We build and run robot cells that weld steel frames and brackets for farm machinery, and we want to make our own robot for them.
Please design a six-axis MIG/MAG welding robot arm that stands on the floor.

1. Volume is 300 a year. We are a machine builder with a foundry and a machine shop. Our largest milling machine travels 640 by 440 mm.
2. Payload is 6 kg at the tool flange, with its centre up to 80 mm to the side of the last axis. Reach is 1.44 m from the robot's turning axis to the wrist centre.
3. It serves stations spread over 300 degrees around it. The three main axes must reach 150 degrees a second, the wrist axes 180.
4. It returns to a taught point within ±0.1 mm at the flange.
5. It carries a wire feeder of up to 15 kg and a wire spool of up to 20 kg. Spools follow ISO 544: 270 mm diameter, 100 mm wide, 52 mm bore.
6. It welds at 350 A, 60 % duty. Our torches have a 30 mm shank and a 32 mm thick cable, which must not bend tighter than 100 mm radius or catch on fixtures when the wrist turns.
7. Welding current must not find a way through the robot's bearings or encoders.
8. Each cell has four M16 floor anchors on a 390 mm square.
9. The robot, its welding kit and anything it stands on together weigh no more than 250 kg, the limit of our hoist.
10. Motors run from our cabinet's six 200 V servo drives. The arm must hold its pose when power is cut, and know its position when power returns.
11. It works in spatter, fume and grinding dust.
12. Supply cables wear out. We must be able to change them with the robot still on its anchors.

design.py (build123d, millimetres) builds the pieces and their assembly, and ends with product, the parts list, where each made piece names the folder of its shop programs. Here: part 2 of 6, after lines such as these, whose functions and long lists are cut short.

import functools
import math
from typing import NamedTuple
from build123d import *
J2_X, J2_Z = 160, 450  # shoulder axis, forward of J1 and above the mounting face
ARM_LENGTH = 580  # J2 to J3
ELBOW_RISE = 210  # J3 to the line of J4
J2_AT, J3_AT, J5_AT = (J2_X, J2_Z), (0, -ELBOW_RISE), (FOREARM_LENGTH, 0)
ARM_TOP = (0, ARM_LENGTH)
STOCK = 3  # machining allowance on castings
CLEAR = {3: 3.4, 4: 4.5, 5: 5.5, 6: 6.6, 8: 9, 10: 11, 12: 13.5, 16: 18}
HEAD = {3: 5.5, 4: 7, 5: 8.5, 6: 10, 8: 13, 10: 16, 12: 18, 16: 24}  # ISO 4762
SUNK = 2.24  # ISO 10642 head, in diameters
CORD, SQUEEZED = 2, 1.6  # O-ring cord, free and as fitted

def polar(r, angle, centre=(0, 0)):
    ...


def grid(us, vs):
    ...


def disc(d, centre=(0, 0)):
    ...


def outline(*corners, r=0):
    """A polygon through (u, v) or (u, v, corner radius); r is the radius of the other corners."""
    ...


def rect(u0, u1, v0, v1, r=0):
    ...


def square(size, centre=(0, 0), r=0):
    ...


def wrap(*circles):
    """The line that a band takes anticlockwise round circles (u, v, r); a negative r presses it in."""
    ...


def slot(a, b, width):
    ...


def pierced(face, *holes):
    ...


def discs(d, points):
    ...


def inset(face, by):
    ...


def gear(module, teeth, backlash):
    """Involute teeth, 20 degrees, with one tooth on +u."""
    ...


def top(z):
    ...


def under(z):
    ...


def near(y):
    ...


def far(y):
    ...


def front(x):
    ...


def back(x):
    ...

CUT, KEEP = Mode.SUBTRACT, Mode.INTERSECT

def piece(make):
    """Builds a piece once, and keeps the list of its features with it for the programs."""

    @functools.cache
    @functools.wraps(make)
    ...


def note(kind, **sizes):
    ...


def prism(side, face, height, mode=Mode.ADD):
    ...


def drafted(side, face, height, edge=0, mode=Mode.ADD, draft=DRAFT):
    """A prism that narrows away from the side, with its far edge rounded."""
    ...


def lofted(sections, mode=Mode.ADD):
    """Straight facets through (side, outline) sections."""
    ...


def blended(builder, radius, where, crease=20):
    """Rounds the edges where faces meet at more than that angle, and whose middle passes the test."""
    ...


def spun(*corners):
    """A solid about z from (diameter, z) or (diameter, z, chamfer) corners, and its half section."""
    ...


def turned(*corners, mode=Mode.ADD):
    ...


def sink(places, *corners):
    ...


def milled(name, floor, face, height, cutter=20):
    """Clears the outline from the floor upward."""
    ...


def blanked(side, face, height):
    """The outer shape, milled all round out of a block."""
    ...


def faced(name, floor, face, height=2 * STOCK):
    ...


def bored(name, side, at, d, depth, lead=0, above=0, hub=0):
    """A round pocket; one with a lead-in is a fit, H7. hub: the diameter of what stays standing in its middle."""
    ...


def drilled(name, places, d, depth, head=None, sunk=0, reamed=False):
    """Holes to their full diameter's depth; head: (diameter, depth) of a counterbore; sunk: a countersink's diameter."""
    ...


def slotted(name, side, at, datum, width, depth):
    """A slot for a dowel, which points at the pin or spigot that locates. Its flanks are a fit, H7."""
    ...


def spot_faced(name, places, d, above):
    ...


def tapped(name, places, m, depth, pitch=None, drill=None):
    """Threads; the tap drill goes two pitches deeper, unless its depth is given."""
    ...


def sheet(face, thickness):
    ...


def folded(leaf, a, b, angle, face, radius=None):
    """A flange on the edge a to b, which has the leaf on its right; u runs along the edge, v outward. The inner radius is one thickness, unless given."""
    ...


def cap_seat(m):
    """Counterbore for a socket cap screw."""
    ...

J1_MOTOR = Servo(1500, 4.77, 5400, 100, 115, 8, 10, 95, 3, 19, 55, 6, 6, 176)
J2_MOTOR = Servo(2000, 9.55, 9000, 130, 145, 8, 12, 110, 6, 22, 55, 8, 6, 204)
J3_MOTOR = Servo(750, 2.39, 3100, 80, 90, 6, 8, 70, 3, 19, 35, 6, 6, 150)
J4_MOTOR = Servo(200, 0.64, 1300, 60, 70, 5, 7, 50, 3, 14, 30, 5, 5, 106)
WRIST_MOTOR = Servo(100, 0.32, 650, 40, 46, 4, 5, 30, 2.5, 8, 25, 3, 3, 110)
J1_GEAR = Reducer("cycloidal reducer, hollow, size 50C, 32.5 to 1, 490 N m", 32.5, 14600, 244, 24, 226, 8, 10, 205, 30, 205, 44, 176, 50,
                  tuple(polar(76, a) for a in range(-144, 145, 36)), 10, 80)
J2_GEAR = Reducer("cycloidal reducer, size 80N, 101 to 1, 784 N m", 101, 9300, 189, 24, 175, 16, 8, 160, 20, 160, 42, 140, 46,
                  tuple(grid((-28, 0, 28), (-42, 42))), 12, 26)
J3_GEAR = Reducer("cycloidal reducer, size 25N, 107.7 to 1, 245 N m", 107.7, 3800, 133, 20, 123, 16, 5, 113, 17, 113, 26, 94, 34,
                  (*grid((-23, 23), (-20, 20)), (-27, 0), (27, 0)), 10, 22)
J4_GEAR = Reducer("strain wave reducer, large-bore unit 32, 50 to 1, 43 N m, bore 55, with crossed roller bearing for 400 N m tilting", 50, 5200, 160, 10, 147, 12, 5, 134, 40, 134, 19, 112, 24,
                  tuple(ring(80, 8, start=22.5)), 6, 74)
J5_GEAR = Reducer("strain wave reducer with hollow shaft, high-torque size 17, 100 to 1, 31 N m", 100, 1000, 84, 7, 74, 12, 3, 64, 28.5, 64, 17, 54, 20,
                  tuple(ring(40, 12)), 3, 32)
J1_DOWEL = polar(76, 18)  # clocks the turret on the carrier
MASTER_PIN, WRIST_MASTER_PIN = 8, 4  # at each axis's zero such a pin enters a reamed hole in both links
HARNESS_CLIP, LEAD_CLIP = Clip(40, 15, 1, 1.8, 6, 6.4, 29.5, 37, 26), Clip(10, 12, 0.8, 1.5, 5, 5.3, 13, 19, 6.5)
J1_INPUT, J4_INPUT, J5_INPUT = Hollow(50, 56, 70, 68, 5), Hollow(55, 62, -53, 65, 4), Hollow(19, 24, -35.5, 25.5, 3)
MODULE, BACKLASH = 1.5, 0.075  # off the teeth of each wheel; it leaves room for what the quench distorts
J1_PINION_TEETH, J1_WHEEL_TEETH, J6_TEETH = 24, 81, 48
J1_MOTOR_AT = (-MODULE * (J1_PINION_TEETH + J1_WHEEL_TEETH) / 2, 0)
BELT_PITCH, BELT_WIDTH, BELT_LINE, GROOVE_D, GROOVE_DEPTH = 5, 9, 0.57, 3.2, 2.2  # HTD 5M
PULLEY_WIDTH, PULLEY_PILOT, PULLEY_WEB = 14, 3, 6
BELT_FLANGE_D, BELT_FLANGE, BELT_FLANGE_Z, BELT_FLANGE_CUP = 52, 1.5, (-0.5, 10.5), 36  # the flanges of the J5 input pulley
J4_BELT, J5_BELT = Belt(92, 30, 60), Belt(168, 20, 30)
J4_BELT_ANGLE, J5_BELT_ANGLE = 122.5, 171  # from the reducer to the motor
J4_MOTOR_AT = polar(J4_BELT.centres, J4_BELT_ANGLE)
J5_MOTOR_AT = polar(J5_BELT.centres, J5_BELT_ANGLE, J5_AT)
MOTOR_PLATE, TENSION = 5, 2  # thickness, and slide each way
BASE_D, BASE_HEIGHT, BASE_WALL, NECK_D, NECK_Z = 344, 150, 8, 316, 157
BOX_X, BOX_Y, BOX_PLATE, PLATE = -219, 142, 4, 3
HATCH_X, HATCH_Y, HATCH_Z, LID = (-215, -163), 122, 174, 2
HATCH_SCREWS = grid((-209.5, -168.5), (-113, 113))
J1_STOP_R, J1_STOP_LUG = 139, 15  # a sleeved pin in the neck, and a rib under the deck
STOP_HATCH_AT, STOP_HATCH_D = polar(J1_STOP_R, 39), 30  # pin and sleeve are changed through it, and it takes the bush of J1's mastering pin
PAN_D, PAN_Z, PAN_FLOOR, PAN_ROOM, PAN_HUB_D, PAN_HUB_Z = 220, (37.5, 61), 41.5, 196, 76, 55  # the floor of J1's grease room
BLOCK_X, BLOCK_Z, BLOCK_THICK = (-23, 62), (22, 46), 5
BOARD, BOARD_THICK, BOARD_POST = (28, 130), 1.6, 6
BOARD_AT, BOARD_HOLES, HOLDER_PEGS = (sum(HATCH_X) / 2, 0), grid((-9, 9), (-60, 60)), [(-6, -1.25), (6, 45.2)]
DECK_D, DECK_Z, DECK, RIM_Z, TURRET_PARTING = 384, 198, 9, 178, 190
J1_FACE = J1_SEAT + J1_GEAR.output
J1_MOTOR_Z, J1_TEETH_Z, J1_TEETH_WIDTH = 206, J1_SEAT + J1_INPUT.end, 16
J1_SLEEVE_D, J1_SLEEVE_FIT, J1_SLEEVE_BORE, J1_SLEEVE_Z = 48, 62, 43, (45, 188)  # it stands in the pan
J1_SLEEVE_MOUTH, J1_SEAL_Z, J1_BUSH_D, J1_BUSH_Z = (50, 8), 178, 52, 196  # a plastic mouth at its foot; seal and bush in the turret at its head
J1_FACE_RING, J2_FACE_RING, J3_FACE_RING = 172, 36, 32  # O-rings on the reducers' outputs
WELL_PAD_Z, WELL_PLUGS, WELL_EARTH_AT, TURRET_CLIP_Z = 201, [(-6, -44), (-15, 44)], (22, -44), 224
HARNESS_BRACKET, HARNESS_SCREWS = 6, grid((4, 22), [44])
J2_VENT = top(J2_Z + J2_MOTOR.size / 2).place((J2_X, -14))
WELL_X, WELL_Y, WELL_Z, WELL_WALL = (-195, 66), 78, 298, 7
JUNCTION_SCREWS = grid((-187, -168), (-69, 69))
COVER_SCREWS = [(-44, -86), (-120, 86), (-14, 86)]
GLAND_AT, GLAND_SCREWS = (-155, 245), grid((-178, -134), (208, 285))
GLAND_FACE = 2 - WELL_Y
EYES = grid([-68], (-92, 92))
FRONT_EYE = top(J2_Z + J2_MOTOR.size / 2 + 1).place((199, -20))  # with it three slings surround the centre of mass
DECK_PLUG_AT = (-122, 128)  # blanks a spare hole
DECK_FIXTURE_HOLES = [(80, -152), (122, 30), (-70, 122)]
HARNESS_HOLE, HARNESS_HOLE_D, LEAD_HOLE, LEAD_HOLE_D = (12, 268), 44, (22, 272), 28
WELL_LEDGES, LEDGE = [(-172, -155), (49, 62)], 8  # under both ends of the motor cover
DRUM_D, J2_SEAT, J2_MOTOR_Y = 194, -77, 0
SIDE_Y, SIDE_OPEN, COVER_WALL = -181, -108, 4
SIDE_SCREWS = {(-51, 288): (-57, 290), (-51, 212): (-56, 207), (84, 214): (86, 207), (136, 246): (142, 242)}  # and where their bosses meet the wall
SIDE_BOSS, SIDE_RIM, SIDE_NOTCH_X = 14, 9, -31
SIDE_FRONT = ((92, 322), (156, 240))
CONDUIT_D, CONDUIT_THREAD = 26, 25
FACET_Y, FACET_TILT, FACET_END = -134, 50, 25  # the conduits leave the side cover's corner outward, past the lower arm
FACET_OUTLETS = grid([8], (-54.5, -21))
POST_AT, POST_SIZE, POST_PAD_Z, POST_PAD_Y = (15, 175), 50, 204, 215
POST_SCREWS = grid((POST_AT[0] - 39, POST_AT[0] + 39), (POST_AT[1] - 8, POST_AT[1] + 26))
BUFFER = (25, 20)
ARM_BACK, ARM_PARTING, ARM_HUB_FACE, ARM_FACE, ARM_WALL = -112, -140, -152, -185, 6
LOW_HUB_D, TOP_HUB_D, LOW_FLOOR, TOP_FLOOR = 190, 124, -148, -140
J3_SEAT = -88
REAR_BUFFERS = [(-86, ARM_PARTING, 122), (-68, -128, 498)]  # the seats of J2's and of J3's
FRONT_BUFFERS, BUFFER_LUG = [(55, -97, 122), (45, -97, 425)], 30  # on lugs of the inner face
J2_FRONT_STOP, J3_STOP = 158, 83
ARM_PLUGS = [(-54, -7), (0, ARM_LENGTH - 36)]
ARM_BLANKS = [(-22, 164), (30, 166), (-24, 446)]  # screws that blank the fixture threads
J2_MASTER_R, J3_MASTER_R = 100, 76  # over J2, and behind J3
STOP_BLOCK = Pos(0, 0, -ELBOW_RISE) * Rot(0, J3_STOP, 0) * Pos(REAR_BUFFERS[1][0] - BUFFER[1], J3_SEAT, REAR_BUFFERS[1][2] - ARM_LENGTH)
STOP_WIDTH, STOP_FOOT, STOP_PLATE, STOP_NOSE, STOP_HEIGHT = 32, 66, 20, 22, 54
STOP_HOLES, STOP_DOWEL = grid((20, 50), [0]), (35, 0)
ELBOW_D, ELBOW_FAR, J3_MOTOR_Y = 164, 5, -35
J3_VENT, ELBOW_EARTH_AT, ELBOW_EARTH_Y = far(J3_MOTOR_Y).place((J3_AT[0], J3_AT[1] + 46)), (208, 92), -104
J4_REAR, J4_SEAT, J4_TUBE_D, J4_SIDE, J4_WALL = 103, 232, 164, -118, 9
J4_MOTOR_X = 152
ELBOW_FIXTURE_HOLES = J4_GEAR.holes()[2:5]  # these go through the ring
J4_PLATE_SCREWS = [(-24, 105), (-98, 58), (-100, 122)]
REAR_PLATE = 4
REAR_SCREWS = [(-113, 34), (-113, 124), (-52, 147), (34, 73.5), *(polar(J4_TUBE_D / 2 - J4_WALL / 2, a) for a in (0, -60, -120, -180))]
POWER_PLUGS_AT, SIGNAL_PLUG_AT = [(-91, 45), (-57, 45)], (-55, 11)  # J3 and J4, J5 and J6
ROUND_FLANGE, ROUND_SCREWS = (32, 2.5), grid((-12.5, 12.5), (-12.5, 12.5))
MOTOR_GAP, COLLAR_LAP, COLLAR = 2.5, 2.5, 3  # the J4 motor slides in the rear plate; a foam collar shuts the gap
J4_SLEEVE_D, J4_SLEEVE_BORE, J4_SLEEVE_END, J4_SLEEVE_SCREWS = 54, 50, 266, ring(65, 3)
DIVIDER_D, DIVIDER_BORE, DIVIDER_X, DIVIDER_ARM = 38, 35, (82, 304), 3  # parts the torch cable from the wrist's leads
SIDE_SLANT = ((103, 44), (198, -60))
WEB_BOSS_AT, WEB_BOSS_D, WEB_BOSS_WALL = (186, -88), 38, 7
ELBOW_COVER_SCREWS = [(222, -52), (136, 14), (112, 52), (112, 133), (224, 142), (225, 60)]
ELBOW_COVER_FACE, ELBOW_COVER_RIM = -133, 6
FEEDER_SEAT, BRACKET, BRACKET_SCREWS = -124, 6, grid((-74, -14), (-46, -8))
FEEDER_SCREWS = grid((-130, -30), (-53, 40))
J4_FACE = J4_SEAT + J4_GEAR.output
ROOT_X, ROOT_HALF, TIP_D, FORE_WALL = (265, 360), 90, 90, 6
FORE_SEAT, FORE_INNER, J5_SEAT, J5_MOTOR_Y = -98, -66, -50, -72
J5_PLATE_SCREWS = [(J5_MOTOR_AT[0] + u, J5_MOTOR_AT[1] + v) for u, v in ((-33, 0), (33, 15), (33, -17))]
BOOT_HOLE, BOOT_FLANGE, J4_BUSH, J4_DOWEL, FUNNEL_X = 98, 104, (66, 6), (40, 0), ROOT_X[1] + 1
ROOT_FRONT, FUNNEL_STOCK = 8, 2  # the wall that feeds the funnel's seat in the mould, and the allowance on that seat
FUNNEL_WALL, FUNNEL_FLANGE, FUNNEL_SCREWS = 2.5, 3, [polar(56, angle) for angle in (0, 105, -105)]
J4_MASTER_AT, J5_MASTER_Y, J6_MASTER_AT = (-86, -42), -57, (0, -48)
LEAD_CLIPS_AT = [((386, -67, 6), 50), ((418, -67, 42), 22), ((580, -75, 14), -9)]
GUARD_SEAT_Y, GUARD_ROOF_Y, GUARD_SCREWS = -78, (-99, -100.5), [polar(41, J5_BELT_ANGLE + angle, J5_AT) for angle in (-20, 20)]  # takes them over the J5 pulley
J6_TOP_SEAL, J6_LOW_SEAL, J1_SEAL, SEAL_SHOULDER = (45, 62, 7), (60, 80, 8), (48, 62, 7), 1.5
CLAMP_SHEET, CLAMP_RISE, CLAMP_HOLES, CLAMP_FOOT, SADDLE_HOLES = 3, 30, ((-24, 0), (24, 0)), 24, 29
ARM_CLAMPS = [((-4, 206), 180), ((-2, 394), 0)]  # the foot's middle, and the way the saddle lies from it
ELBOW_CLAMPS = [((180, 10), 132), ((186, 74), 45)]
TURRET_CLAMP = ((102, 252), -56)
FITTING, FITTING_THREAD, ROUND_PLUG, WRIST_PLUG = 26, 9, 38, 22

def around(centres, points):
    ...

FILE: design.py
@piece
def make_base_lid():
    x0, x1 = HATCH_X
    with BuildPart() as lid:
        roof = sheet(pierced(outline((x0, -HATCH_Y, 4), (x1, -HATCH_Y, 4), (x1, HATCH_Y), (x0, HATCH_Y)), *discs(CLEAR[4], HATCH_SCREWS)), LID)
        folded(roof, (x0, HATCH_Y), (x1, HATCH_Y), -90, outline((0, 0), (x1 - x0, 0), (x1 - x0, 19, 3), (0, 19, 3)))  # shuts the battery way
        drilled("standoff holes", top(LID).places(around([BOARD_AT], BOARD_HOLES)), 4.2, LID + 1, reamed=True)
    return lid.part


@piece
def make_locating_block():
    with BuildPart() as block:
        sheet(rect(-9, 9, BLOCK_Z[0] - 13, BLOCK_Z[1] + 13, 2), BLOCK_THICK)
        drilled("screw holes", top(BLOCK_THICK).places(grid([0], BLOCK_Z)), CLEAR[5], BLOCK_THICK + 1, sunk=5 * SUNK)
    return block.part


@piece
def make_battery_board():
    with BuildPart() as board:
        prism(top(0), pierced(rect(-BOARD[0] / 2, BOARD[0] / 2, -BOARD[1] / 2, BOARD[1] / 2), *discs(3.2, BOARD_HOLES), *discs(2.64, HOLDER_PEGS)), BOARD_THICK)
    return board.part


# ================================================================ turret
def well_outline(by=0):
    return rect(WELL_X[0] + by, WELL_X[1] - by, by - WELL_Y, WELL_Y - by, 6)


def side_cover_outline():
    return outline((-63, DECK_Z + 2, 6), (92, DECK_Z + 2), SIDE_FRONT[1], SIDE_FRONT[0], (-40, 322), (-63, 296), r=9)


def side_frame_outline():
    """The side cover's seat on the turret: it stands on the deck, and leaves a corner free for the lifting eye."""
    return outline((-63, DECK_Z - 2, 0), (86, DECK_Z - 2, 0), SIDE_FRONT[1], SIDE_FRONT[0], (SIDE_NOTCH_X, 322, 6), (SIDE_NOTCH_X, WELL_Z + STOCK, 0), (-63, WELL_Z + STOCK, 0), r=9)


def side_opening():
    """What stays open inside the rims of frame and cover."""
    opening = inset(side_cover_outline(), SIDE_RIM) - rect(-70, SIDE_NOTCH_X + SIDE_RIM, WELL_Z - SIDE_RIM, 330, 4)
    return (opening - [slot(at, wall, SIDE_BOSS + 2) for at, wall in SIDE_SCREWS.items()]).face()


def buffer_boss():
    """A root on the upright, whose face the lower arm's front buffer meets, and a fin over the side cover for its rear one."""
    x, _, z = FRONT_BUFFERS[0]
    face = [tuple((Pos(J2_X, 0, J2_Z) * Rot(0, J2_FRONT_STOP, 0) * Pos(x + BUFFER[1], 0, z + along)).position)[::2] for along in (-22, 20)]
    with BuildPart() as boss:
        prism(near(-76.5), outline((-31, 296), (-31, 322), (-22, 324), (10, 364), (100, 350), *face, (104, 284), (84, 296), r=6), 29.5)
        prism(near(-100), outline((-16, 327), (11, 360), (84, 347), (92, 327), r=4), 24)  # the neck lies under the buffer
        prism(near(-121), outline((-50, 326), (-3, 376), (38, 367.5), (62, 348), (66, 326), r=4), 29)
        fillet(boss.faces().sort_by(Axis.Y)[0].edges(), 3)
    return boss.part


def well_pad(side, by=0):
    return rect(-22 - by, 30 + by, *sorted((side * (31 - by), side * (53 + by))), 6 + 3 * by)


WELL_EARTH = top(WELL_PAD_Z).place(WELL_EARTH_AT)


@functools.cache
def turret_skin():
    upper, lower = top(TURRET_PARTING), under(TURRET_PARTING)
    well = WELL_Z + STOCK - TURRET_PARTING
    with BuildPart() as skin:
        add(spun((0, DECK_Z), (DECK_D - 0.4, DECK_Z, 2), (DECK_D, TURRET_PARTING), (DECK_D - 0.6, RIM_Z, 1), (DECK_D - 16, RIM_Z), (DECK_D - 22, DECK_Z - DECK),
                 (NECK_D + 9, DECK_Z - DECK), (NECK_D + 5, RIM_Z + 6), (NECK_D + 4, NECK_Z + 4, 1), (NECK_D - 6, NECK_Z + 4), (NECK_D - 7.5, DECK_Z - DECK, 3), (0, DECK_Z - DECK))[0])
        drafted(lower, wrap((0, 0, 95), (*J1_MOTOR_AT, 33)), TURRET_PARTING - J1_FACE + 4 + STOCK)  # hub
        drafted(lower, rect(88, NECK_D / 2, -J1_STOP_LUG / 2, J1_STOP_LUG / 2, 2), TURRET_PARTING - NECK_Z - 3)  # rib of the J1 stop, from hub to skirt
        drafted(upper, well_outline(-1), well)
        prism(top(WELL_Z - 0.5), rect(8, 80, -90, 90), 2 * STOCK, CUT)  # the rim stays clear of the cover beside the rib
        drafted(upper, outline((-123, -74), (-86, -108, 10), (-40, -108), (-40, -74), r=4), well)  # carries the lifting eye
        drafted(upper, slot(EYES[1], (EYES[1][0], WELL_Y - 2), 30), well)
        drafted(upper, rect(WELL_X[0] + 1, -116, GLAND_FACE - 5, 2 - WELL_Y + 3, 3), well)  # seat of the gland plate
        for x, y in COVER_SCREWS:
            drafted(upper, slot((x, y), (x, math.copysign(WELL_Y - 2, y)), 20), well)
        drafted(upper, rect(POST_AT[0] - 52, POST_AT[0] + 52, POST_AT[1] - 40, POST_PAD_Y + STOCK, 6), POST_PAD_Z + STOCK - TURRET_PARTING)
        drafted(upper, disc(24, DECK_PLUG_AT), DECK_Z + 3 - TURRET_PARTING)
        prism(far(J2_SEAT - STOCK), outline((52, 192), (152, 192), (158, 270, 60), (222, 352, 40), (240, 410), (72, 440)), 18)  # upright
        prism(front(62), outline((-64, 192), (118, 192), (112, 300, 60), (68, 430, 10), (-50, 484), (-64, 484)), 9)  # rear rib
        prism(front(57), outline((70, 429), (-50, 484), (-50, 475), (66, 421)), 6)  # its rim
        prism(front(146), outline((-64, 192), (84, 192), (-2, 400), (-64, 400)), 9)  # front rib
        prism(top(432), outline((57, -64), (100, -64), (100, -12), (70, 60), (66, 60), (66, -26), (57, -26)), 7)  # cross ribs
        prism(front(57), rect(-30, -23, 380, 466), 6)
        drafted(far(J2_SEAT - STOCK), disc(DRUM_D, J2_AT), 35, edge=5)
        prism(far(-50), square(J2_MOTOR.size + 4, J2_AT, 10), J2_MOTOR_Y + STOCK + 50)
        prism(top(J2_Z + 88), rect(J2_X - 16, J2_X + 16, -76, -28, 3), 19 + STOCK)  # zero mark pad
        add(buffer_boss())
        prism(near(-76.5), pierced(side_frame_outline(), side_opening()), STOCK - 76.5 - SIDE_OPEN)
    return skin.part


@functools.cache
def turret_room():
    with BuildPart() as room:
        prism(top(DECK_Z), well_outline(WELL_WALL), 112)
        for x, y in JUNCTION_SCREWS[:2]:
            prism(top(DECK_Z - 1), rect(x - 10, x + 26, y - 7, y + 7, 5), 120, CUT)
        prism(top(DECK_Z - 1), square(J1_MOTOR.size + 4, J1_MOTOR_AT, 10), J1_MOTOR_Z + STOCK - DECK_Z + 1, CUT)
        for side in (-1, 1):
            prism(top(DECK_Z - 1), well_pad(side), WELL_PAD_Z + STOCK - DECK_Z + 1, CUT)
        for (x0, x1), height in zip(WELL_LEDGES, (LEDGE + STOCK, LEDGE - 0.5)):
            prism(top(WELL_Z - LEDGE), rect(x0, x1, -WELL_Y, WELL_Y), height, CUT)
        prism(top(J1_FACE - 16), disc(130), 60)  # grease room of the J1 gears
        prism(top(J1_FACE + 7), disc(48, J1_MOTOR_AT), 85)
        prism(top(J1_FACE), disc(J1_SLEEVE_D - 2 * STOCK), 80)
        add(spun((0, 12), (J2_GEAR.spigot - 2 * STOCK, 12), (J2_GEAR.spigot - 2 * STOCK, -J2_GEAR.depth + 1), (J2_GEAR.spigot - 14, -J2_GEAR.depth + 1), (J2_GEAR.spigot - 14, -24),
                 (104, -30), (100, -90), (0, -90))[0].moved(near(J2_SEAT).place(J2_AT)))
    return room.part

@piece
def make_turret():
    hub, seat, pad = under(J1_FACE - 4), near(J2_SEAT), far(J2_MOTOR_Y)
    with BuildPart() as turret:
        add(turret_skin())
        add(turret_room(), mode=CUT)
        faced("hub", hub, disc(330))
        bored("J1 pilot", hub, (0, 0), J1_GEAR.output_d, 4, lead=0.5)
        bored("seal face", under(J1_SEAL_Z - 2), (0, 0), J1_SEAL[1] + 10, 2, above=2)
        bored("seal seat", under(J1_SEAL_Z), (0, 0), *J1_SEAL[1:], lead=0.8)
        bored("bush bore", under(J1_SEAL_Z + J1_SEAL[2]), (0, 0), J1_BUSH_D, DECK_Z - J1_SEAL_Z - J1_SEAL[2])
        tapped("J1 bolts", under(J1_FACE).places(J1_GEAR.outputs()), J1_GEAR.output_screw, 24)
        slotted("J1 dowel slot", under(J1_FACE), J1_DOWEL, (0, 0), 8, 12)
        drilled("fixture holes", under(DECK_Z - DECK).places(DECK_FIXTURE_HOLES), CLEAR[6], DECK + 1)
        milled("well rim", top(WELL_Z), outline((-230, -118), (-33, -118), (-33, -76, 0), (24, -76), (24, 125), (-230, 125), r=9), 2 * STOCK, cutter=16)
        milled("post pad", top(POST_PAD_Z), rect(POST_AT[0] - 70, POST_AT[0] + 70, POST_AT[1] - 52, POST_PAD_Y + 30, 12), 2 * STOCK)
        tapped("post screws", top(POST_PAD_Z).places(POST_SCREWS), 8, 18)
        milled("J1 motor pad", top(J1_MOTOR_Z), square(J1_MOTOR.size + 12, J1_MOTOR_AT, 11), 2 * STOCK)
        bored("J1 motor pilot", top(J1_MOTOR_Z), J1_MOTOR_AT, J1_MOTOR.pilot, J1_MOTOR.pilot_height + SQUEEZED, lead=0.5)
        bored("bush seat", top(DECK_Z), (0, 0), J1_BUSH_D + 6, DECK_Z - J1_BUSH_Z, above=12)
        for side in (-1, 1):
            milled("pad in the well", top(WELL_PAD_Z), well_pad(side, 1.5), STOCK + 1)
        tapped("J1 grease ports", top(WELL_PAD_Z).places(WELL_PLUGS), 6, 12, drill=27)
        tapped("bracket and earth screws", top(WELL_PAD_Z).places(HARNESS_SCREWS) + [WELL_EARTH], 5, 10)
        spot_faced("J2 vent seat", [J2_VENT], 13, 3)
        tapped("J2 vent", [J2_VENT], 6, 12, drill=18)
        spot_faced("plug seat", top(DECK_Z + 1).places([DECK_PLUG_AT]), 18, 3)
        tapped("deck plug", top(DECK_Z + 1).places([DECK_PLUG_AT]), 10, 13, pitch=1)
        tapped("J1 motor screws", top(J1_MOTOR_Z).places(J1_MOTOR.holes(J1_MOTOR_AT)), J1_MOTOR.screw, 20)
        tapped("lifting eyes", top(WELL_Z).places(EYES), 10, 21)
        spot_faced("front eye seat", [FRONT_EYE], 26, 2)
        tapped("front eye", [FRONT_EYE], 10, 19.5)
        bored("stop hatch", top(DECK_Z), STOP_HATCH_AT, STOP_HATCH_D, DECK + 1, lead=0.5)
        tapped("cover screws", top(WELL_Z).places(COVER_SCREWS), 5, 12)
        tapped("lid screws", top(WELL_Z).places(JUNCTION_SCREWS), 4, 10)
        milled("zero mark pad", near(-27), rect(J2_X - 28, J2_X + 28, J2_Z + 107, J2_Z + 132, 10.5), 50)
        milled("J2 seat", seat, disc(DRUM_D + 6, J2_AT), STOCK + 1)
        bored("J2 reducer bore", seat, J2_AT, J2_GEAR.spigot, J2_GEAR.depth + SQUEEZED, lead=1)
        tapped("J2 reducer screws", seat.places(J2_GEAR.holes(J2_AT)), J2_GEAR.screw, 19)
        drilled("J2 mastering hole", seat.places([(J2_X, J2_Z + J2_MASTER_R)]), MASTER_PIN, 50, reamed=True)
        milled("gland face", near(GLAND_FACE), rect(-215, -124, DECK_Z + 2, 320, 9), 8, cutter=16)
        bored("gland hole", near(GLAND_FACE), GLAND_AT, 60, 16)
        tapped("gland screws", near(GLAND_FACE).places(GLAND_SCREWS), 4, 8)
        bored("harness hole", near(-WELL_Y - 2), HARNESS_HOLE, HARNESS_HOLE_D, WELL_WALL + 3)
        milled("side cover seat", near(SIDE_OPEN), rect(-80, 175, DECK_Z + 0.5, 324.5, 10.5), STOCK + 1)
        tapped("side cover screws", near(SIDE_OPEN).places(SIDE_SCREWS), 6, 16)
        faced("gate", far(POST_PAD_Y), rect(-100, 130, 120, 280))
        milled("J2 motor pad", pad, rect(J2_X - 70, J2_X + 100, J2_Z - 72, J2_Z + 100, 12), 18)
        bored("J2 motor pilot", pad, J2_AT, J2_MOTOR.pilot, J2_MOTOR.pilot_height + SQUEEZED, lead=0.5)
        tapped("J2 motor screws", pad.places(J2_MOTOR.holes(J2_AT)), J2_MOTOR.screw, 18)
        bored("lead hole", far(WELL_Y + 2), LEAD_HOLE, LEAD_HOLE_D, WELL_WALL + 3)
    return turret.part


def motor_cover_body(by):
    """The J1 motor cover, or with by the room in it: its side view, cut by its front view."""
    low = WELL_Z - STOCK - (5 if by else 0)
    foot, crown = WELL_Y - 3 - by, WELL_Z + 130 - by
    with BuildPart() as body:
        prism(far(-100), outline((-163 + 1.1 * by - (2 if by else 0), low), (56 - by, low), (53 - by, crown - 26, 8), (30 - by / 2, crown, 12),
                                 (-100 + by / 3, crown - 20, 12), (-124 + by, crown - 36, 10)), 200)
        lofted([(front(x), outline((-foot, low - 1), (foot, low - 1), (foot - 4, z - 22, 8), (foot - 26, z + 2, 8), (26 - foot, z + 2, 8), (4 - foot, z - 22, 8)))
                for x, z in ((-170, crown - 31), (60, crown + 4))], KEEP)
        blended(body, 7 - by, lambda p: p.Z > WELL_Z)
    return body.part


@functools.cache
def motor_cover_skin():
    with BuildPart() as skin:
        add(motor_cover_body(0))
        for x, y in COVER_SCREWS:
            drafted(top(WELL_Z - STOCK), slot((x, y), (x, math.copysign(WELL_Y - 10, y)), 18), STOCK + 6, draft=3)
    return skin.part


@piece
def make_motor_cover():
    with BuildPart() as cover:
        add(motor_cover_skin())
        add(motor_cover_body(COVER_WALL), mode=CUT)
        faced("rim", under(WELL_Z), rect(-230, 120, -160, 160))
        drilled("screw holes", under(WELL_Z).places(COVER_SCREWS), CLEAR[5], 7)
    return cover.part


@piece
def make_junction_lid():
    with BuildPart() as lid:
        sheet(pierced(rect(WELL_X[0], -163, -WELL_Y, WELL_Y, 3), *discs(CLEAR[4], JUNCTION_SCREWS)), PLATE)
    return lid.part


@piece
def make_gland_plate():
    with BuildPart() as plate:
        sheet(pierced(rect(-190, -126, DECK_Z + 3, WELL_Z - 1, 7), *discs(CLEAR[4], GLAND_SCREWS), disc(40.5, GLAND_AT)), PLATE)  # for a socket M40
    return plate.part


def on_slant(edge, along, y, out=0):
    """A place on the face that stands on an edge of an (x, z) outline; its z looks to the edge's left."""
    a, b = Vector(edge[0][0], 0, edge[0][1]), Vector(edge[1][0], 0, edge[1][1])
    run = (b - a).normalized()
    normal = Vector(-run.Z, 0, run.X)
    return Location(Plane(a + run * along + Vector(0, y, 0) + normal * out, run, normal))


FACET = on_slant(SIDE_FRONT, 0, FACET_Y) * Rot(FACET_TILT, 0, 0)
TURRET_OUTLETS = [FACET * Pos(*at) for at in FACET_OUTLETS]


def outlet_notch(floor=0, wall=0):
    """The corner that the side cover lacks over its facet."""
    return Solid.extrude_taper(top(-floor).lay(rect(-110, FACET_END + wall, -120, 40)), (0, 0, 80), -3).moved(FACET)


def clamp_screws(side, clamps):
    return [side.place(*clamp) * Pos(*hole) for clamp in clamps for hole in CLAMP_HOLES]


@functools.cache
def side_cover_skin():
    with BuildPart() as skin:
        drafted(near(SIDE_OPEN + STOCK), side_cover_outline(), SIDE_OPEN + STOCK - SIDE_Y, edge=4)
        add(outlet_notch(), mode=CUT)
    return skin.part


@functools.cache
def side_cover_room():
    with BuildPart() as room:
        drafted(near(SIDE_OPEN + 8), inset(side_cover_outline(), COVER_WALL), SIDE_OPEN + 8 - SIDE_Y - COVER_WALL - 1, edge=2)
        prism(far(SIDE_Y), slot(*(tuple(p.position)[::2] for p in clamp_screws(near(SIDE_Y), [TURRET_CLAMP])), 24), 8, CUT)  # pad for the clamp's threads
        add(outlet_notch(FITTING_THREAD - 1, COVER_WALL), mode=CUT)
        for at, wall in SIDE_SCREWS.items():  # columns for the screws
            prism(far(SIDE_Y), slot(at, wall, SIDE_BOSS), SIDE_OPEN + STOCK - SIDE_Y, CUT)
        prism(far(SIDE_OPEN - COVER_WALL), rect(-70, SIDE_NOTCH_X + SIDE_RIM, WELL_Z - SIDE_RIM, 330, 4), COVER_WALL + STOCK, CUT)  # shuts the corner beside the lifting eye
    return room.part


@piece
def make_side_cover():
    with BuildPart() as cover:
        add(side_cover_skin())
        add(side_cover_room(), mode=CUT)
        faced("rim", far(SIDE_OPEN), rect(-130, 220, 130, 390))
        drilled("screw holes", near(SIDE_Y).places(SIDE_SCREWS), CLEAR[6], SIDE_OPEN - SIDE_Y + 1, head=cap_seat(6))
        tapped("clamp screws", clamp_screws(near(SIDE_Y), [TURRET_CLAMP]), 5, 10)
        tapped("conduit fittings", TURRET_OUTLETS, CONDUIT_THREAD, 12)
    return cover.part


def sleeve(d, bore, length, collar, thickness=4, flare=1.5):
    turned((bore, thickness, flare), (collar, thickness, 0.4), (collar, 0), (d, 0), (d, -length, 0.5), (bore, -length, 0.8))


@piece
def make_j1_sleeve():
    """The standing inner wall of J1's grease room. Its head is tapered to DIN 3760, for the seal in the turret."""
    d, bore, fit, (foot, head), (mouth, reach) = J1_SLEEVE_D, J1_SLEEVE_BORE, J1_SLEEVE_FIT + 0.08, J1_SLEEVE_Z, J1_SLEEVE_MOUTH
    with BuildPart() as part:
        turned((mouth, foot, 0.5), (fit, foot, 0.5), (fit, PAN_HUB_Z), (J1_SLEEVE_FIT + 5, PAN_HUB_Z), (J1_SLEEVE_FIT + 5, PAN_HUB_Z + 3, 0.5), (d, PAN_HUB_Z + 3), (d, head - 5), (d - 3.5, head),
               (bore, head, 0.3), (bore, foot + reach), (mouth, foot + reach))
    return part.part


@piece
def make_harness_bush():
    """Turns with the turret, over the J1 sleeve, and keeps the harness off its edge."""
    with BuildPart() as bush:
        sleeve(J1_BUSH_D + 0.1, J1_SLEEVE_BORE - 2, J1_BUSH_Z - J1_SLEEVE_Z[1] - 1, J1_BUSH_D + 4, 3, flare=2)
    return bush.part


TURRET_CLIP = near(HARNESS_CLIP.centre).place((0, TURRET_CLIP_Z))


@piece
def make_harness_bracket():
    """Holds the upper clip over the J1 sleeve."""
    t, x0, x1 = HARNESS_BRACKET, -4, HARNESS_CLIP.end + 1
    edge, rise = HARNESS_CLIP.centre + 2 * t, TURRET_CLIP_Z - WELL_PAD_Z
    with BuildPart() as bracket:
        foot = sheet(outline((x0, edge), (x1, edge), (x1, 54, 3), (x0, 54, 3)), t)
        folded(foot, (x1, edge), (x0, edge), 90, outline((0, 0), (x1 - x0, 0), (x1 - x0, rise + 10 - 2 * t, 3), (0, rise + 10 - 2 * t, 3)))
        drilled("screw holes", top(t).places(HARNESS_SCREWS), CLEAR[5], t + 1)
        tapped("clip screw", HARNESS_CLIP.screws([Pos(0, 0, -WELL_PAD_Z) * TURRET_CLIP]), HARNESS_CLIP.screw, t + 2)
    return bracket.part


def hobbed(teeth, z0, z1):
    prism(top(z0 - 0.5), pierced(disc(MODULE * (teeth + 4)), gear(MODULE, teeth, BACKLASH)), z1 - z0 + 1, CUT)
    note("hobbed", teeth=teeth, z0=z0, z1=z1, backlash=BACKLASH)


def tip_d(teeth):
    return MODULE * (teeth + 2)


def keyway(motor, z0, z1):
    reach = motor.shaft / 2 + 0.45 * motor.key
    prism(top(z0), rect(0, reach, -motor.key / 2, motor.key / 2), z1 - z0, CUT)
    note("keyway", width=motor.key, reach=reach, z0=z0, z1=z1)


END_WASHER = (30, 5)  # GB/T 892 B30
PINION_PROUD = 0.5  # beyond the end of the motor's shaft, so that the washer squeezes the pinion against the shaft's shoulder
PINION_LENGTH = J1_MOTOR.shaft_length - J1_MOTOR.pilot_height - 0.5 + PINION_PROUD


@piece
def make_j1_pinion():
    width, tip, bore = J1_TEETH_WIDTH + 3, tip_d(J1_PINION_TEETH), J1_MOTOR.shaft
    with BuildPart() as pinion:
        turned((bore, 0, 0.5), (tip, 0, 0.5), (tip, width, 0.5), (32, width), (32, PINION_LENGTH, 0.5), (bore, PINION_LENGTH, 0.5))
        hobbed(J1_PINION_TEETH, 0, width)
        keyway(J1_MOTOR, 0, PINION_LENGTH)
    return pinion.part


@piece
def make_j1_wheel():
    tip, web = tip_d(J1_WHEEL_TEETH), 10
    with BuildPart() as wheel:
        turned((J1_INPUT.shaft, 0, 0.5), (tip, 0, 0.5), (tip, J1_TEETH_WIDTH, 0.5), (104, J1_TEETH_WIDTH, 0.5), (104, web), (J1_INPUT.shaft, web, 0.5))
        drilled("screw holes", top(web).places(J1_INPUT.holes()), CLEAR[J1_INPUT.screw], web + 1)
        hobbed(J1_WHEEL_TEETH, 0, J1_TEETH_WIDTH)
    return wheel.part


# ================================================================ lower arm
def arm_outline(by=0):
    return wrap((0, 0, LOW_HUB_D / 2 - by), (370, 190, -300 - by), (362, 470, -300 - by), (*ARM_TOP, TOP_HUB_D / 2 + 2 - by), (-362, 470, -300 - by), (-370, 190, -300 - by))


def arm_roof(by, mode):
    """The outer face: it ramps up from the hubs, and is bevelled along the beam. Rows: z, the flat's half width, its y."""
    rows = [(-110, 104, ARM_HUB_FACE), (0, 104, ARM_HUB_FACE), (72, 52, -178), (150, 42, ARM_FACE), (456, 36, ARM_FACE), (545, 70, ARM_HUB_FACE), (670, 70, ARM_HUB_FACE)]
    lofted([(top(z), outline((-125, -90), (-125, y + by + 0.55 * (125 - flat)), (-flat, y + by, 14 - by), (flat, y + by, 14 - by), (125, y + by + 0.55 * (125 - flat)), (125, -90))) for z, flat, y in rows], mode)


@functools.cache
def arm_skin():
    inner = ARM_BACK - ARM_PARTING
    with BuildPart() as skin:
        drafted(near(ARM_PARTING), arm_outline(), 50)
        arm_roof(0, KEEP)
        drafted(far(ARM_PARTING), arm_outline(), inner - 1, edge=4)
        drafted(far(ARM_PARTING), disc(LOW_HUB_D - 3), inner + STOCK)
        for x, y, z in REAR_BUFFERS:
            for side, height in ((near(ARM_PARTING), ARM_PARTING - y + 16), (far(ARM_PARTING), y - ARM_PARTING + 14)):
                drafted(side, rect(x - STOCK, -50, z - 16, z + 16, 4), height, edge=1.5, draft=3)
        for x, _, z in FRONT_BUFFERS:
            lofted([(far(y), rect(heel, x + STOCK - spare, z - BUFFER_LUG / 2 + spare, z + BUFFER_LUG / 2 - spare, 3))
                    for y, heel, spare in ((ARM_BACK - 2, x - 70, 0), (ARM_BACK - 1 + BUFFER_LUG, x - 18, 1))])
        for side, height in ((near(ARM_PARTING), 8), (far(ARM_PARTING), 22)):  # lug of J3's mastering hole
            drafted(side, wrap((-J3_MASTER_R, ARM_LENGTH, 10), (-52, ARM_LENGTH, 18)), height, draft=3)
    return skin.part


def low_pocket():
    return wrap((0, 0, 80), (30, 134, 16), (-30, 134, 16))


def top_pocket():
    return wrap((*ARM_TOP, 47), (-26, 474, 14), (26, 474, 14))


@functools.cache
def arm_room():
    with BuildPart() as room:
        prism(near(ARM_BACK - 1 - ARM_WALL), arm_outline(ARM_WALL + 1) & rect(-90, 90, 92, 512), 70)
        arm_roof(ARM_WALL + 1, KEEP)
        prism(near(LOW_FLOOR - 2), low_pocket(), 45)
        prism(near(TOP_FLOOR - 2), top_pocket(), 53)
    return room.part


@piece
def make_lower_arm():
    inner = far(ARM_BACK)
    low_face, top_face = J2_SEAT - J2_GEAR.output, J3_SEAT - J3_GEAR.output
    relief = far(ARM_BACK - 4)
    with BuildPart() as arm:
        add(arm_skin())
        add(arm_room(), mode=CUT)
        milled("J2 hub", inner, disc(LOW_HUB_D + 20), STOCK + 1)
        milled("J3 hub", relief, disc(J3_GEAR.flange_d + 8, ARM_TOP), 5)
        bored("room for the J2 case", inner, (0, 0), J2_GEAR.nose_d + 4, ARM_BACK - low_face - 3)
        bored("J2 pilot", far(low_face + 3), (0, 0), J2_GEAR.output_d, 3, lead=0.5)
        bored("J3 pilot", relief, ARM_TOP, J3_GEAR.output_d, relief.level - top_face, lead=0.5)
        bored("J2 O-ring", far(low_face), (0, 0), J2_FACE_RING, SQUEEZED)
        bored("J3 O-ring", far(top_face), ARM_TOP, J3_FACE_RING, SQUEEZED)
        drilled("J2 screws", far(low_face).places(J2_GEAR.outputs()), CLEAR[J2_GEAR.output_screw], low_face - LOW_FLOOR + 3)
        drilled("J3 screws", far(top_face).places(J3_GEAR.outputs(ARM_TOP)), CLEAR[J3_GEAR.output_screw], top_face - TOP_FLOOR + 3)
        for at, face, floor in zip(ARM_PLUGS, (low_face, top_face), (LOW_FLOOR, TOP_FLOOR)):
            tapped("grease port", far(face).places([at]), 6, face - floor + 4)
        milled("J2 screw seats", near(LOW_FLOOR), disc(134), 3, cutter=10)
        milled("J3 screw seats", near(TOP_FLOOR), disc(88, ARM_TOP), 3, cutter=10)
        drilled("J2 mastering hole", inner.places([(0, J2_MASTER_R)]), MASTER_PIN, ARM_WALL + 2, reamed=True)
        drilled("J3 mastering hole", relief.places([(-J3_MASTER_R, ARM_LENGTH)]), MASTER_PIN, 33, reamed=True)
        tapped("clamp screws", clamp_screws(near(ARM_FACE), ARM_CLAMPS), 5, ARM_WALL + 3)
        tapped("fixture holes", near(ARM_FACE).places(ARM_BLANKS), 6, ARM_WALL + 4, drill=ARM_WALL + 7)
        drilled("fixture holes", inner.places(ARM_BLANKS), CLEAR[6], ARM_WALL + 3)
        for x, y, z in REAR_BUFFERS:
            milled("buffer seat", near(y + 15), rect(x - 30, x, z - 28, z + 28, 10.5), 32, cutter=10)
            tapped("buffer", back(x).places([(y, z)]), 6, 12)
        for x, y, z in FRONT_BUFFERS:
            milled("buffer seat", far(y - 14), rect(x, x + 30, z - 28, z + 28, 10.5), BUFFER_LUG)
            tapped("buffer", front(x).places([(y, z)]), 6, 12)
    return arm.part


@piece
def make_stop_block():
    """An L on the elbow: its foot passes behind the lower arm, and its nose meets the arm's upper buffer."""
    face = top(STOP_WIDTH / 2)
    with BuildPart() as block:
        blanked(face, outline((-STOP_NOSE, 0), (STOP_FOOT, 0), (STOP_FOOT, -STOP_HEIGHT), (-12, -STOP_HEIGHT), (-STOP_NOSE, -STOP_PLATE), r=3), STOP_WIDTH)
        milled("nose and foot", face.up(-STOP_WIDTH - 0.5), rect(0, STOP_FOOT + 20, -STOP_HEIGHT - 20, -STOP_PLATE, 6.5), STOP_WIDTH + 3, cutter=12)
        drilled("screw holes", near(-STOP_PLATE).places(STOP_HOLES), CLEAR[10], STOP_PLATE + 1, head=cap_seat(10))
        drilled("dowel hole", near(-STOP_PLATE).places([STOP_DOWEL]), 8, STOP_PLATE + 1, reamed=True)
    return block.part


# ================================================================ elbow
def j4_section(by=0):
    """The J4 housing seen along its axis: the tube, and the motor's room over it."""
    side, roof = J4_SIDE + by, 152 - by
    tube = J4_TUBE_D / 2 - by
    upper = outline((side, 26 + by), (-40, 26 + by, 0), (0, 0, 0), (polar(tube, 43)[0], polar(tube, 43)[1], 0), (-45 - 0.4 * by, roof, 14), (side, roof), r=6)
    return (upper + disc(2 * tube)).face()


def side_box():
    return outline(SIDE_SLANT[0], SIDE_SLANT[1], (J4_SEAT, -60), (J4_SEAT, 151), (J4_REAR, 151), r=7)


ELBOW_INLETS = [on_slant(SIDE_SLANT[::-1], along, -97) for along in (62, 28)]
ELBOW_EARTH = near(ELBOW_EARTH_Y).place(ELBOW_EARTH_AT, 180)
FRONT_STRIKER = Pos(0, 0, -ELBOW_RISE) * Rot(0, -J3_STOP, 0) * Pos(BUFFER[1], 0, -ARM_LENGTH) * Pos(*FRONT_BUFFERS[1])  # a boss on the web, which the front buffer meets


@functools.cache
def elbow_skin():
    x, z = J3_AT
    with BuildPart() as skin:
        drafted(far(J3_SEAT - STOCK), disc(J3_GEAR.flange_d + 6, J3_AT), 20)
        drafted(far(-78), disc(ELBOW_D + 2, J3_AT), ELBOW_FAR + 78, edge=8)
        prism(far(-70), wrap((x + 8, z, 72), (206, -92, 20), (214, -50, 12), (126, -50, 12), (76, -100, -28)), 72)  # web
        drafted(near(-66), disc(WEB_BOSS_D, WEB_BOSS_AT), 17, edge=4, draft=8)
        prism(far(-62), outline((-88, -184), (-88, FEEDER_SEAT + STOCK, 4), (10, FEEDER_SEAT + STOCK, 4), (10, -184)), 64)  # feeder mount
        prism(far(-56), rect(-87, -70, z - 14, z + 14, 3), 42)  # zero mark pad
        add(Solid.extrude(far(-STOCK).lay(rect(-4, STOP_FOOT, 2 - STOP_WIDTH / 2, STOP_WIDTH / 2, 4)), (0, 36, 0)).moved(STOP_BLOCK))  # seat of the stop block
        add(Solid.extrude(under(16).lay(outline((0, -11), (22, -11), (44, 30), (44, 40), (0, 40), r=3)), (0, 0, -32)).moved(FRONT_STRIKER))
        prism(front(J4_REAR - STOCK), j4_section(), J4_SEAT - J4_REAR + 2 * STOCK)
        prism(far(J4_SIDE - STOCK), side_box(), 75)
    return skin.part


@functools.cache
def elbow_room():
    x, z = J3_AT
    ring_x = J4_SEAT - J4_GEAR.depth
    with BuildPart() as room:
        prism(front(J4_REAR - 10), j4_section(J4_WALL), J4_SEAT - J4_REAR + 2)
        prism(far(J4_SIDE - 10), outline((124, 34), (201, -50), (J4_SEAT - 15, -50), (J4_SEAT - 15, 132), (124, 132), r=6), 78)
        prism(far(-63), wrap((106, -158, 26), (200, -88, 14), (170, -56, 10), (131, -62, 10), (76, -100, -37)), 58)
        drafted(near(-62), disc(WEB_BOSS_D - 2 * WEB_BOSS_WALL, WEB_BOSS_AT), 14, edge=2, draft=8)  # the web's boss is hollow
        prism(front(ring_x + 14), disc(J4_TUBE_D - 2), 30, CUT)  # the ring that carries the reducer
        for at in J4_PLATE_SCREWS:
            prism(front(J4_MOTOR_X + MOTOR_PLATE - STOCK), disc(14, at), 80, CUT)
        prism(far(ELBOW_EARTH_Y - STOCK), slot(ELBOW_EARTH_AT, (J4_SEAT - 4, ELBOW_EARTH_AT[1]), 13), STOCK + 8, CUT)  # tab for the earth screw
        prism(front(ring_x), disc(J4_GEAR.spigot - 2 * STOCK), 52)
        add(spun((0, 12), (J3_GEAR.spigot - 2 * STOCK, 12), (J3_GEAR.spigot - 2 * STOCK, -J3_GEAR.depth + 1), (J3_GEAR.spigot - 14, -J3_GEAR.depth + 1), (J3_GEAR.spigot - 14, -32),
                 (64, -38), (62, J3_SEAT - J3_MOTOR_Y - STOCK), (123, J3_SEAT - J3_MOTOR_Y - STOCK), (125, -26, 3), (145, -26, 3), (147, -70), (140, -76), (140, -102), (0, -102))[0].moved(near(J3_SEAT).place(J3_AT)))
    return room.part

@piece
def make_elbow():
    seat, pad, rear, face, side = near(J3_SEAT), far(J3_MOTOR_Y), back(J4_REAR), front(J4_SEAT), near(J4_SIDE)
    with BuildPart() as elbow:
        add(elbow_skin())
        add(elbow_room(), mode=CUT)
        faced("cover face", side, rect(40, 300, -125, 220))
        milled("J3 seat", seat, disc(J3_GEAR.flange_d + 12, J3_AT), STOCK + 1)
        bored("J3 reducer bore", seat, J3_AT, J3_GEAR.spigot, J3_GEAR.depth + SQUEEZED, lead=1)
        tapped("J3 reducer screws", seat.places(J3_GEAR.holes(J3_AT)), J3_GEAR.screw, 13)
        milled("stop block seat", seat, slot(*(tuple((STOP_BLOCK * Pos(along, 0, 0)).position)[::2] for along in (0, STOP_FOOT)), STOP_WIDTH + 8), STOCK + 1)
        tapped("stop block screws", [STOP_BLOCK * place for place in near(0).places(STOP_HOLES)], 10, 23)
        drilled("stop block dowel", [STOP_BLOCK * near(0).place(STOP_DOWEL)], 8, 16, reamed=True)
        drilled("J3 mastering hole", seat.places([(-J3_MASTER_R, J3_AT[1])]), MASTER_PIN, 20, reamed=True)
        tapped("cover screws", side.places(ELBOW_COVER_SCREWS), 4, 12)
        spot_faced("earth seat", [ELBOW_EARTH], 16, STOCK + 1)
        tapped("earth screw", [ELBOW_EARTH], 5, 10)
        bored("J3 motor seat", pad.up(STOCK), J3_AT, 118, STOCK, above=1)
        bored("J3 motor pilot", pad, J3_AT, J3_MOTOR.pilot, J3_MOTOR.pilot_height + SQUEEZED, lead=0.5)
        tapped("J3 motor screws", pad.places(J3_MOTOR.holes(J3_AT)), J3_MOTOR.screw, 14)
        tapped("J3 vent", [J3_VENT], 6, 12, drill=23)
        faced("J4 seat", face, rect(-190, 150, -150, 220))
        bored("J4 reducer bore", face, (0, 0), J4_GEAR.spigot, J4_GEAR.depth - 12, lead=1)
        tapped("J4 reducer screws", face.places(at for at in J4_GEAR.holes() if at not in ELBOW_FIXTURE_HOLES), J4_GEAR.screw, 12)
        tapped("J4 reducer and fixture screws", face.places(ELBOW_FIXTURE_HOLES), J4_GEAR.screw, 12, drill=27)
        drilled("J4 mastering hole", face.places([J4_MASTER_AT]), MASTER_PIN, 9, reamed=True)
        milled("rear face", rear, outline((-160, -40), (-84, -40), (-60, -85), (60, -85), (120, -60), (120, 190), (-160, 190), r=12), STOCK + 1)
        spot_faced("motor plate seats", back(J4_MOTOR_X + MOTOR_PLATE).places(J4_PLATE_SCREWS), 15, STOCK + 1)
        tapped("motor plate screws", back(J4_MOTOR_X + MOTOR_PLATE).places(J4_PLATE_SCREWS), 4, 11)
        tapped("rear plate screws", rear.places(REAR_SCREWS), 4, 10)
        tapped("zero mark", back(-87).places([(-45, J3_AT[1]), (-25, J3_AT[1])]), 5, 8)
        milled("feeder seat", top(FEEDER_SEAT), rect(-112, 22, -86, 26, 12), STOCK + 1)
        tapped("bracket screws", top(FEEDER_SEAT).places(BRACKET_SCREWS), 6, 14)
        drilled("room for a feeder screw", top(FEEDER_SEAT).places([FEEDER_SCREWS[2]]), CLEAR[6], 2)
        tapped("conduit fittings", ELBOW_INLETS, CONDUIT_THREAD, 12)
    return elbow.part


def elbow_plateau():
    return outline((140, 34), (190, -22), (216, -22), (216, 108), (140, 108), r=10)


@functools.cache
def elbow_cover_skin():
    with BuildPart() as skin:
        drafted(near(J4_SIDE + STOCK), side_box(), STOCK + ELBOW_COVER_RIM, edge=1.5, draft=3)
        drafted(near(J4_SIDE - ELBOW_COVER_RIM + 1), elbow_plateau(), J4_SIDE - ELBOW_COVER_RIM + 1 - ELBOW_COVER_FACE, edge=2, draft=20)
    return skin.part


@functools.cache
def elbow_cover_room():
    with BuildPart() as room:
        drafted(near(J4_SIDE + 5), inset(elbow_plateau(), 2), J4_SIDE + 5 - ELBOW_COVER_FACE - 7, draft=20)
    return room.part


@piece
def make_elbow_cover():
    with BuildPart() as cover:
        add(elbow_cover_skin())
        add(elbow_cover_room(), mode=CUT)
        faced("rim", far(J4_SIDE), rect(40, 300, -125, 220))
        drilled("screw holes", far(J4_SIDE).places(ELBOW_COVER_SCREWS), CLEAR[4], ELBOW_COVER_RIM + 1)
        tapped("clamp screws", clamp_screws(near(ELBOW_COVER_FACE), ELBOW_CLAMPS), 5, 9)
    return cover.part


def motor_outline(more):
    return inset(octagon(J4_MOTOR), -more).moved(Pos(*J4_MOTOR_AT))


@piece
def make_motor_collar():
    """Stuck inside the rear plate where the J4 motor stands once its belt is tight; it hugs the motor."""
    with BuildPart() as collar:
        sheet(pierced(motor_outline(MOTOR_GAP + COLLAR_LAP), motor_outline(-0.6)), COLLAR)
    return collar.part


@piece
def make_rear_plate():
    plugs = [*POWER_PLUGS_AT, SIGNAL_PLUG_AT]
    with BuildPart() as plate:
        sheet(pierced(j4_section(), motor_outline(MOTOR_GAP), disc(J4_SLEEVE_D + 0.4), *discs(18, plugs), *discs(CLEAR[4], REAR_SCREWS)), REAR_PLATE)
        tapped("plug screws", top(REAR_PLATE).places(around(plugs, ROUND_SCREWS)), 3, REAR_PLATE + 2)
        tapped("sleeve screws", top(REAR_PLATE).places(J4_SLEEVE_SCREWS), 4, REAR_PLATE + 2)
    return plate.part


@piece
def make_j4_sleeve():
    with BuildPart() as part:
        sleeve(J4_SLEEVE_D, J4_SLEEVE_BORE, J4_SLEEVE_END - J4_REAR + REAR_PLATE, 74, flare=2.5)
        drilled("screw holes", top(4).places([(u, -v) for u, v in J4_SLEEVE_SCREWS]), CLEAR[4], 4.5)
    return part.part


@piece
def make_j4_divider():
    """The torch cable runs in it, and the wrist's leads round it. Three arms hold it on the J4 sleeve's collar, and its nose runs in the funnel."""
    (x0, x1), collar = DIVIDER_X, back(J4_REAR - REAR_PLATE - 4)
    with BuildPart() as tube:
        add(spun((0, x0), (DIVIDER_D + 1, x0, 0.5), (DIVIDER_D + 1, x0 + 3), (DIVIDER_D, x0 + 5), (DIVIDER_D, x1, 0.5), (0, x1))[0].moved(front(0).place()))
        for at in J4_SLEEVE_SCREWS:
            prism(collar, slot((0, 0), at, 9), DIVIDER_ARM)
        sink([front(0).place()], (0, x0), (DIVIDER_BORE + 1.2, x0), (DIVIDER_BORE, x0 + 3), (DIVIDER_BORE, x1 - 2), (DIVIDER_BORE + 0.6, x1), (0, x1))
        drilled("screw holes", collar.up(DIVIDER_ARM).places(J4_SLEEVE_SCREWS), CLEAR[4], DIVIDER_ARM)
    return tube.part


@piece
def make_j4_bush():
    """Carries the front end of the J4 sleeve in the forearm."""
    bore, d, length = J4_SLEEVE_D + 0.2, J4_BUSH[0] - 0.05, J4_BUSH[1] - 0.1
    with BuildPart() as bush:
        turned((bore, 0, 0.5), (d, 0, 0.3), (d, length, 0.3), (bore, length, 0.5))
    return bush.part


def motor_plate(motor, at, screws, angle, corners):
    """Carries a belt motor; its slots lie along the belt."""
    slots = [slot(polar(TENSION, angle, p), polar(-TENSION, angle, p), CLEAR[4]) for p in screws]
    sheet(pierced(wrap(*corners), disc(motor.pilot + 0.3, at), *slots), MOTOR_PLATE)
    tapped("motor screws", top(MOTOR_PLATE).places(motor.holes(at)), motor.screw, MOTOR_PLATE + 2)


@piece
def make_j4_motor_plate():
    upper, _, _, lower = [(*p, 6) for p in J4_MOTOR.holes(J4_MOTOR_AT)]
    right, low, high = [(*p, 7) for p in J4_PLATE_SCREWS]
    with BuildPart() as plate:
        motor_plate(J4_MOTOR, J4_MOTOR_AT, J4_PLATE_SCREWS, J4_BELT_ANGLE, (right, upper, (*J4_MOTOR_AT, 34), high, low, lower))
    return plate.part


def j5_plate_corners(by=0):
    x, z = J5_MOTOR_AT
    rear, high, low = [(*p, 8.5 + by) for p in J5_PLATE_SCREWS]
    return low, high, (x + 16, z + 18, 6 + by), (x - 16, z + 18, 6 + by), rear, (x - 16, z - 18, 6 + by)


@piece
def make_j5_motor_plate():
    with BuildPart() as plate:
        motor_plate(WRIST_MOTOR, J5_MOTOR_AT, J5_PLATE_SCREWS, J5_BELT_ANGLE, j5_plate_corners())
    return plate.part


def pulley_d(teeth):
    return teeth * BELT_PITCH / math.pi - 2 * BELT_LINE


def groove(teeth):
    """One HTD 5M groove on +u, and the way into it."""
    return slot((pulley_d(teeth) / 2 - GROOVE_DEPTH + GROOVE_D / 2, 0), (pulley_d(teeth) / 2 + 3, 0), GROOVE_D)


def grooved(teeth, z0, z1, shoulder=False):
    add([Solid.extrude(groove(teeth), (0, 0, z1 - z0)).moved(Pos(0, 0, z0) * Rot(0, 0, k * 360 / teeth)) for k in range(teeth)], mode=CUT)
    note("grooved", teeth=teeth, z0=z0, z1=z1, shoulder=shoulder)


@piece
def make_input_pulley(belt, gear_unit, shaft):
    """Sits on the input end of a hollow reducer, which bears on z = 0. J5's belt is long, so its pulley has a flange, and a seat for a second."""
    d, low, high, cup = pulley_d(belt.large), -PULLEY_PILOT, PULLEY_WIDTH - PULLEY_PILOT, shaft.pcd + HEAD[shaft.screw] + 2
    start, flange = low, [(d, low, 0.3)]
    if belt is J5_BELT:
        (start, high), cup = BELT_FLANGE_Z, BELT_FLANGE_CUP
        flange = [(BELT_FLANGE_D, low, 0.3), (BELT_FLANGE_D, start, 0.8), (d, start)]
    with BuildPart() as pulley:
        turned((shaft.bore + 0.5, 0), (gear_unit.input_d, 0), (gear_unit.input_d, low, 0.5), *flange, (d, high, 0.3), (cup, high, 0.3), (cup, PULLEY_WEB), (shaft.bore + 0.5, PULLEY_WEB))
        drilled("screw holes", top(PULLEY_WEB).places(shaft.holes()), CLEAR[shaft.screw], PULLEY_WEB + 1)
        grooved(belt.large, start, high, shoulder=start > low)
    return pulley.part


@piece
def make_pulley_flange():
    """The outer flange of the J5 input pulley: a cup that the pulley's screws hold in it."""
    bore, cup, floor, low = J5_INPUT.bore + 0.5, BELT_FLANGE_CUP - 0.1, PULLEY_WEB + BELT_FLANGE, BELT_FLANGE_Z[1] + 0.05
    with BuildPart() as flange:
        turned((bore, PULLEY_WEB), (cup, PULLEY_WEB, 0.6), (cup, low), (BELT_FLANGE_D, low, 0.8), (BELT_FLANGE_D, low + BELT_FLANGE, 0.3), (cup - 2 * BELT_FLANGE, low + BELT_FLANGE, 0.3),
               (cup - 2 * BELT_FLANGE, floor), (bore, floor))
        drilled("screw holes", top(floor).places(J5_INPUT.holes()), CLEAR[J5_INPUT.screw], BELT_FLANGE + 1)
    return flange.part


# ================================================================ forearm
def forearm_outline(by=0):
    """The side view: a deep root, and a beam that arches over the torch cable."""
    x0, half = ROOT_X[0] + 8, ROOT_HALF - 8
    return wrap((x0, -half, 8 - by), (348, -half + 4, 12 - by), (484, -88, -70 - by), (*J5_AT, TIP_D / 2 - by), (600, 453, -400 - by), (384, 10, 80 - by), (x0, half, 8 - by))


def root_section(by=0):
    half = ROOT_HALF - 0.5 - by
    return outline((FORE_SEAT - 1 - 12 * bool(by), -half, 0), (-6 - by / 3, -half, 24), (72 - by, -40 + by / 2, 24), (72 - by, 56 - by / 2, 18), (46 - by / 2, half, 14), (FORE_SEAT - 1 - 12 * bool(by), half, 0))


def beam_plan(by=0):
    return outline((250, -130), (740, -130), (740, FORE_INNER - by), (560, FORE_INNER - by, 200), (440, -58 - by, 200), (250, -58 - by))


@functools.cache
def forearm_skin():
    with BuildPart() as skin:
        drafted(far(FORE_SEAT - STOCK), forearm_outline(), 50)
        prism(top(-100), beam_plan(), 200, KEEP)
        root = Solid.extrude(front(ROOT_X[0] + 0.5).lay(root_section(0)), (ROOT_X[1] - ROOT_X[0] - 0.5, 0, 0))
        add(root.fillet(5, [edge for edge in root.faces().sort_by(Axis.X)[-1].edges() if edge.center().Y > FORE_SEAT]))
        prism(front(J4_FACE - 4 - STOCK), disc(J4_GEAR.output_d + 14), 20)
        prism(front(ROOT_X[1] - 2), funnel_flange(0.5), FUNNEL_X + FUNNEL_STOCK - ROOT_X[1] + 2)  # seat of the funnel
        drafted(far(FORE_INNER - 4), disc(J5_GEAR.flange_d + 1, J5_AT), J5_SEAT + STOCK - FORE_INNER + 4)
    return skin.part


LEAD_CLIPS = [near(y).place((x, z), heading - 90) for (x, y, z), heading in LEAD_CLIPS_AT]


def lead_clip_boss(place, width):
    return slot(*(tuple(p.position)[::2] for p in (place, *LEAD_CLIP.screws([place]))), width)


def guard_foot(by=0):
    return slot(*GUARD_SCREWS, 10 + 2 * by)


def funnel_flange(by=0):
    return (disc(BOOT_FLANGE + 2 * by) + [slot((0, 0), at, 11 + 2 * by) for at in FUNNEL_SCREWS]).face()
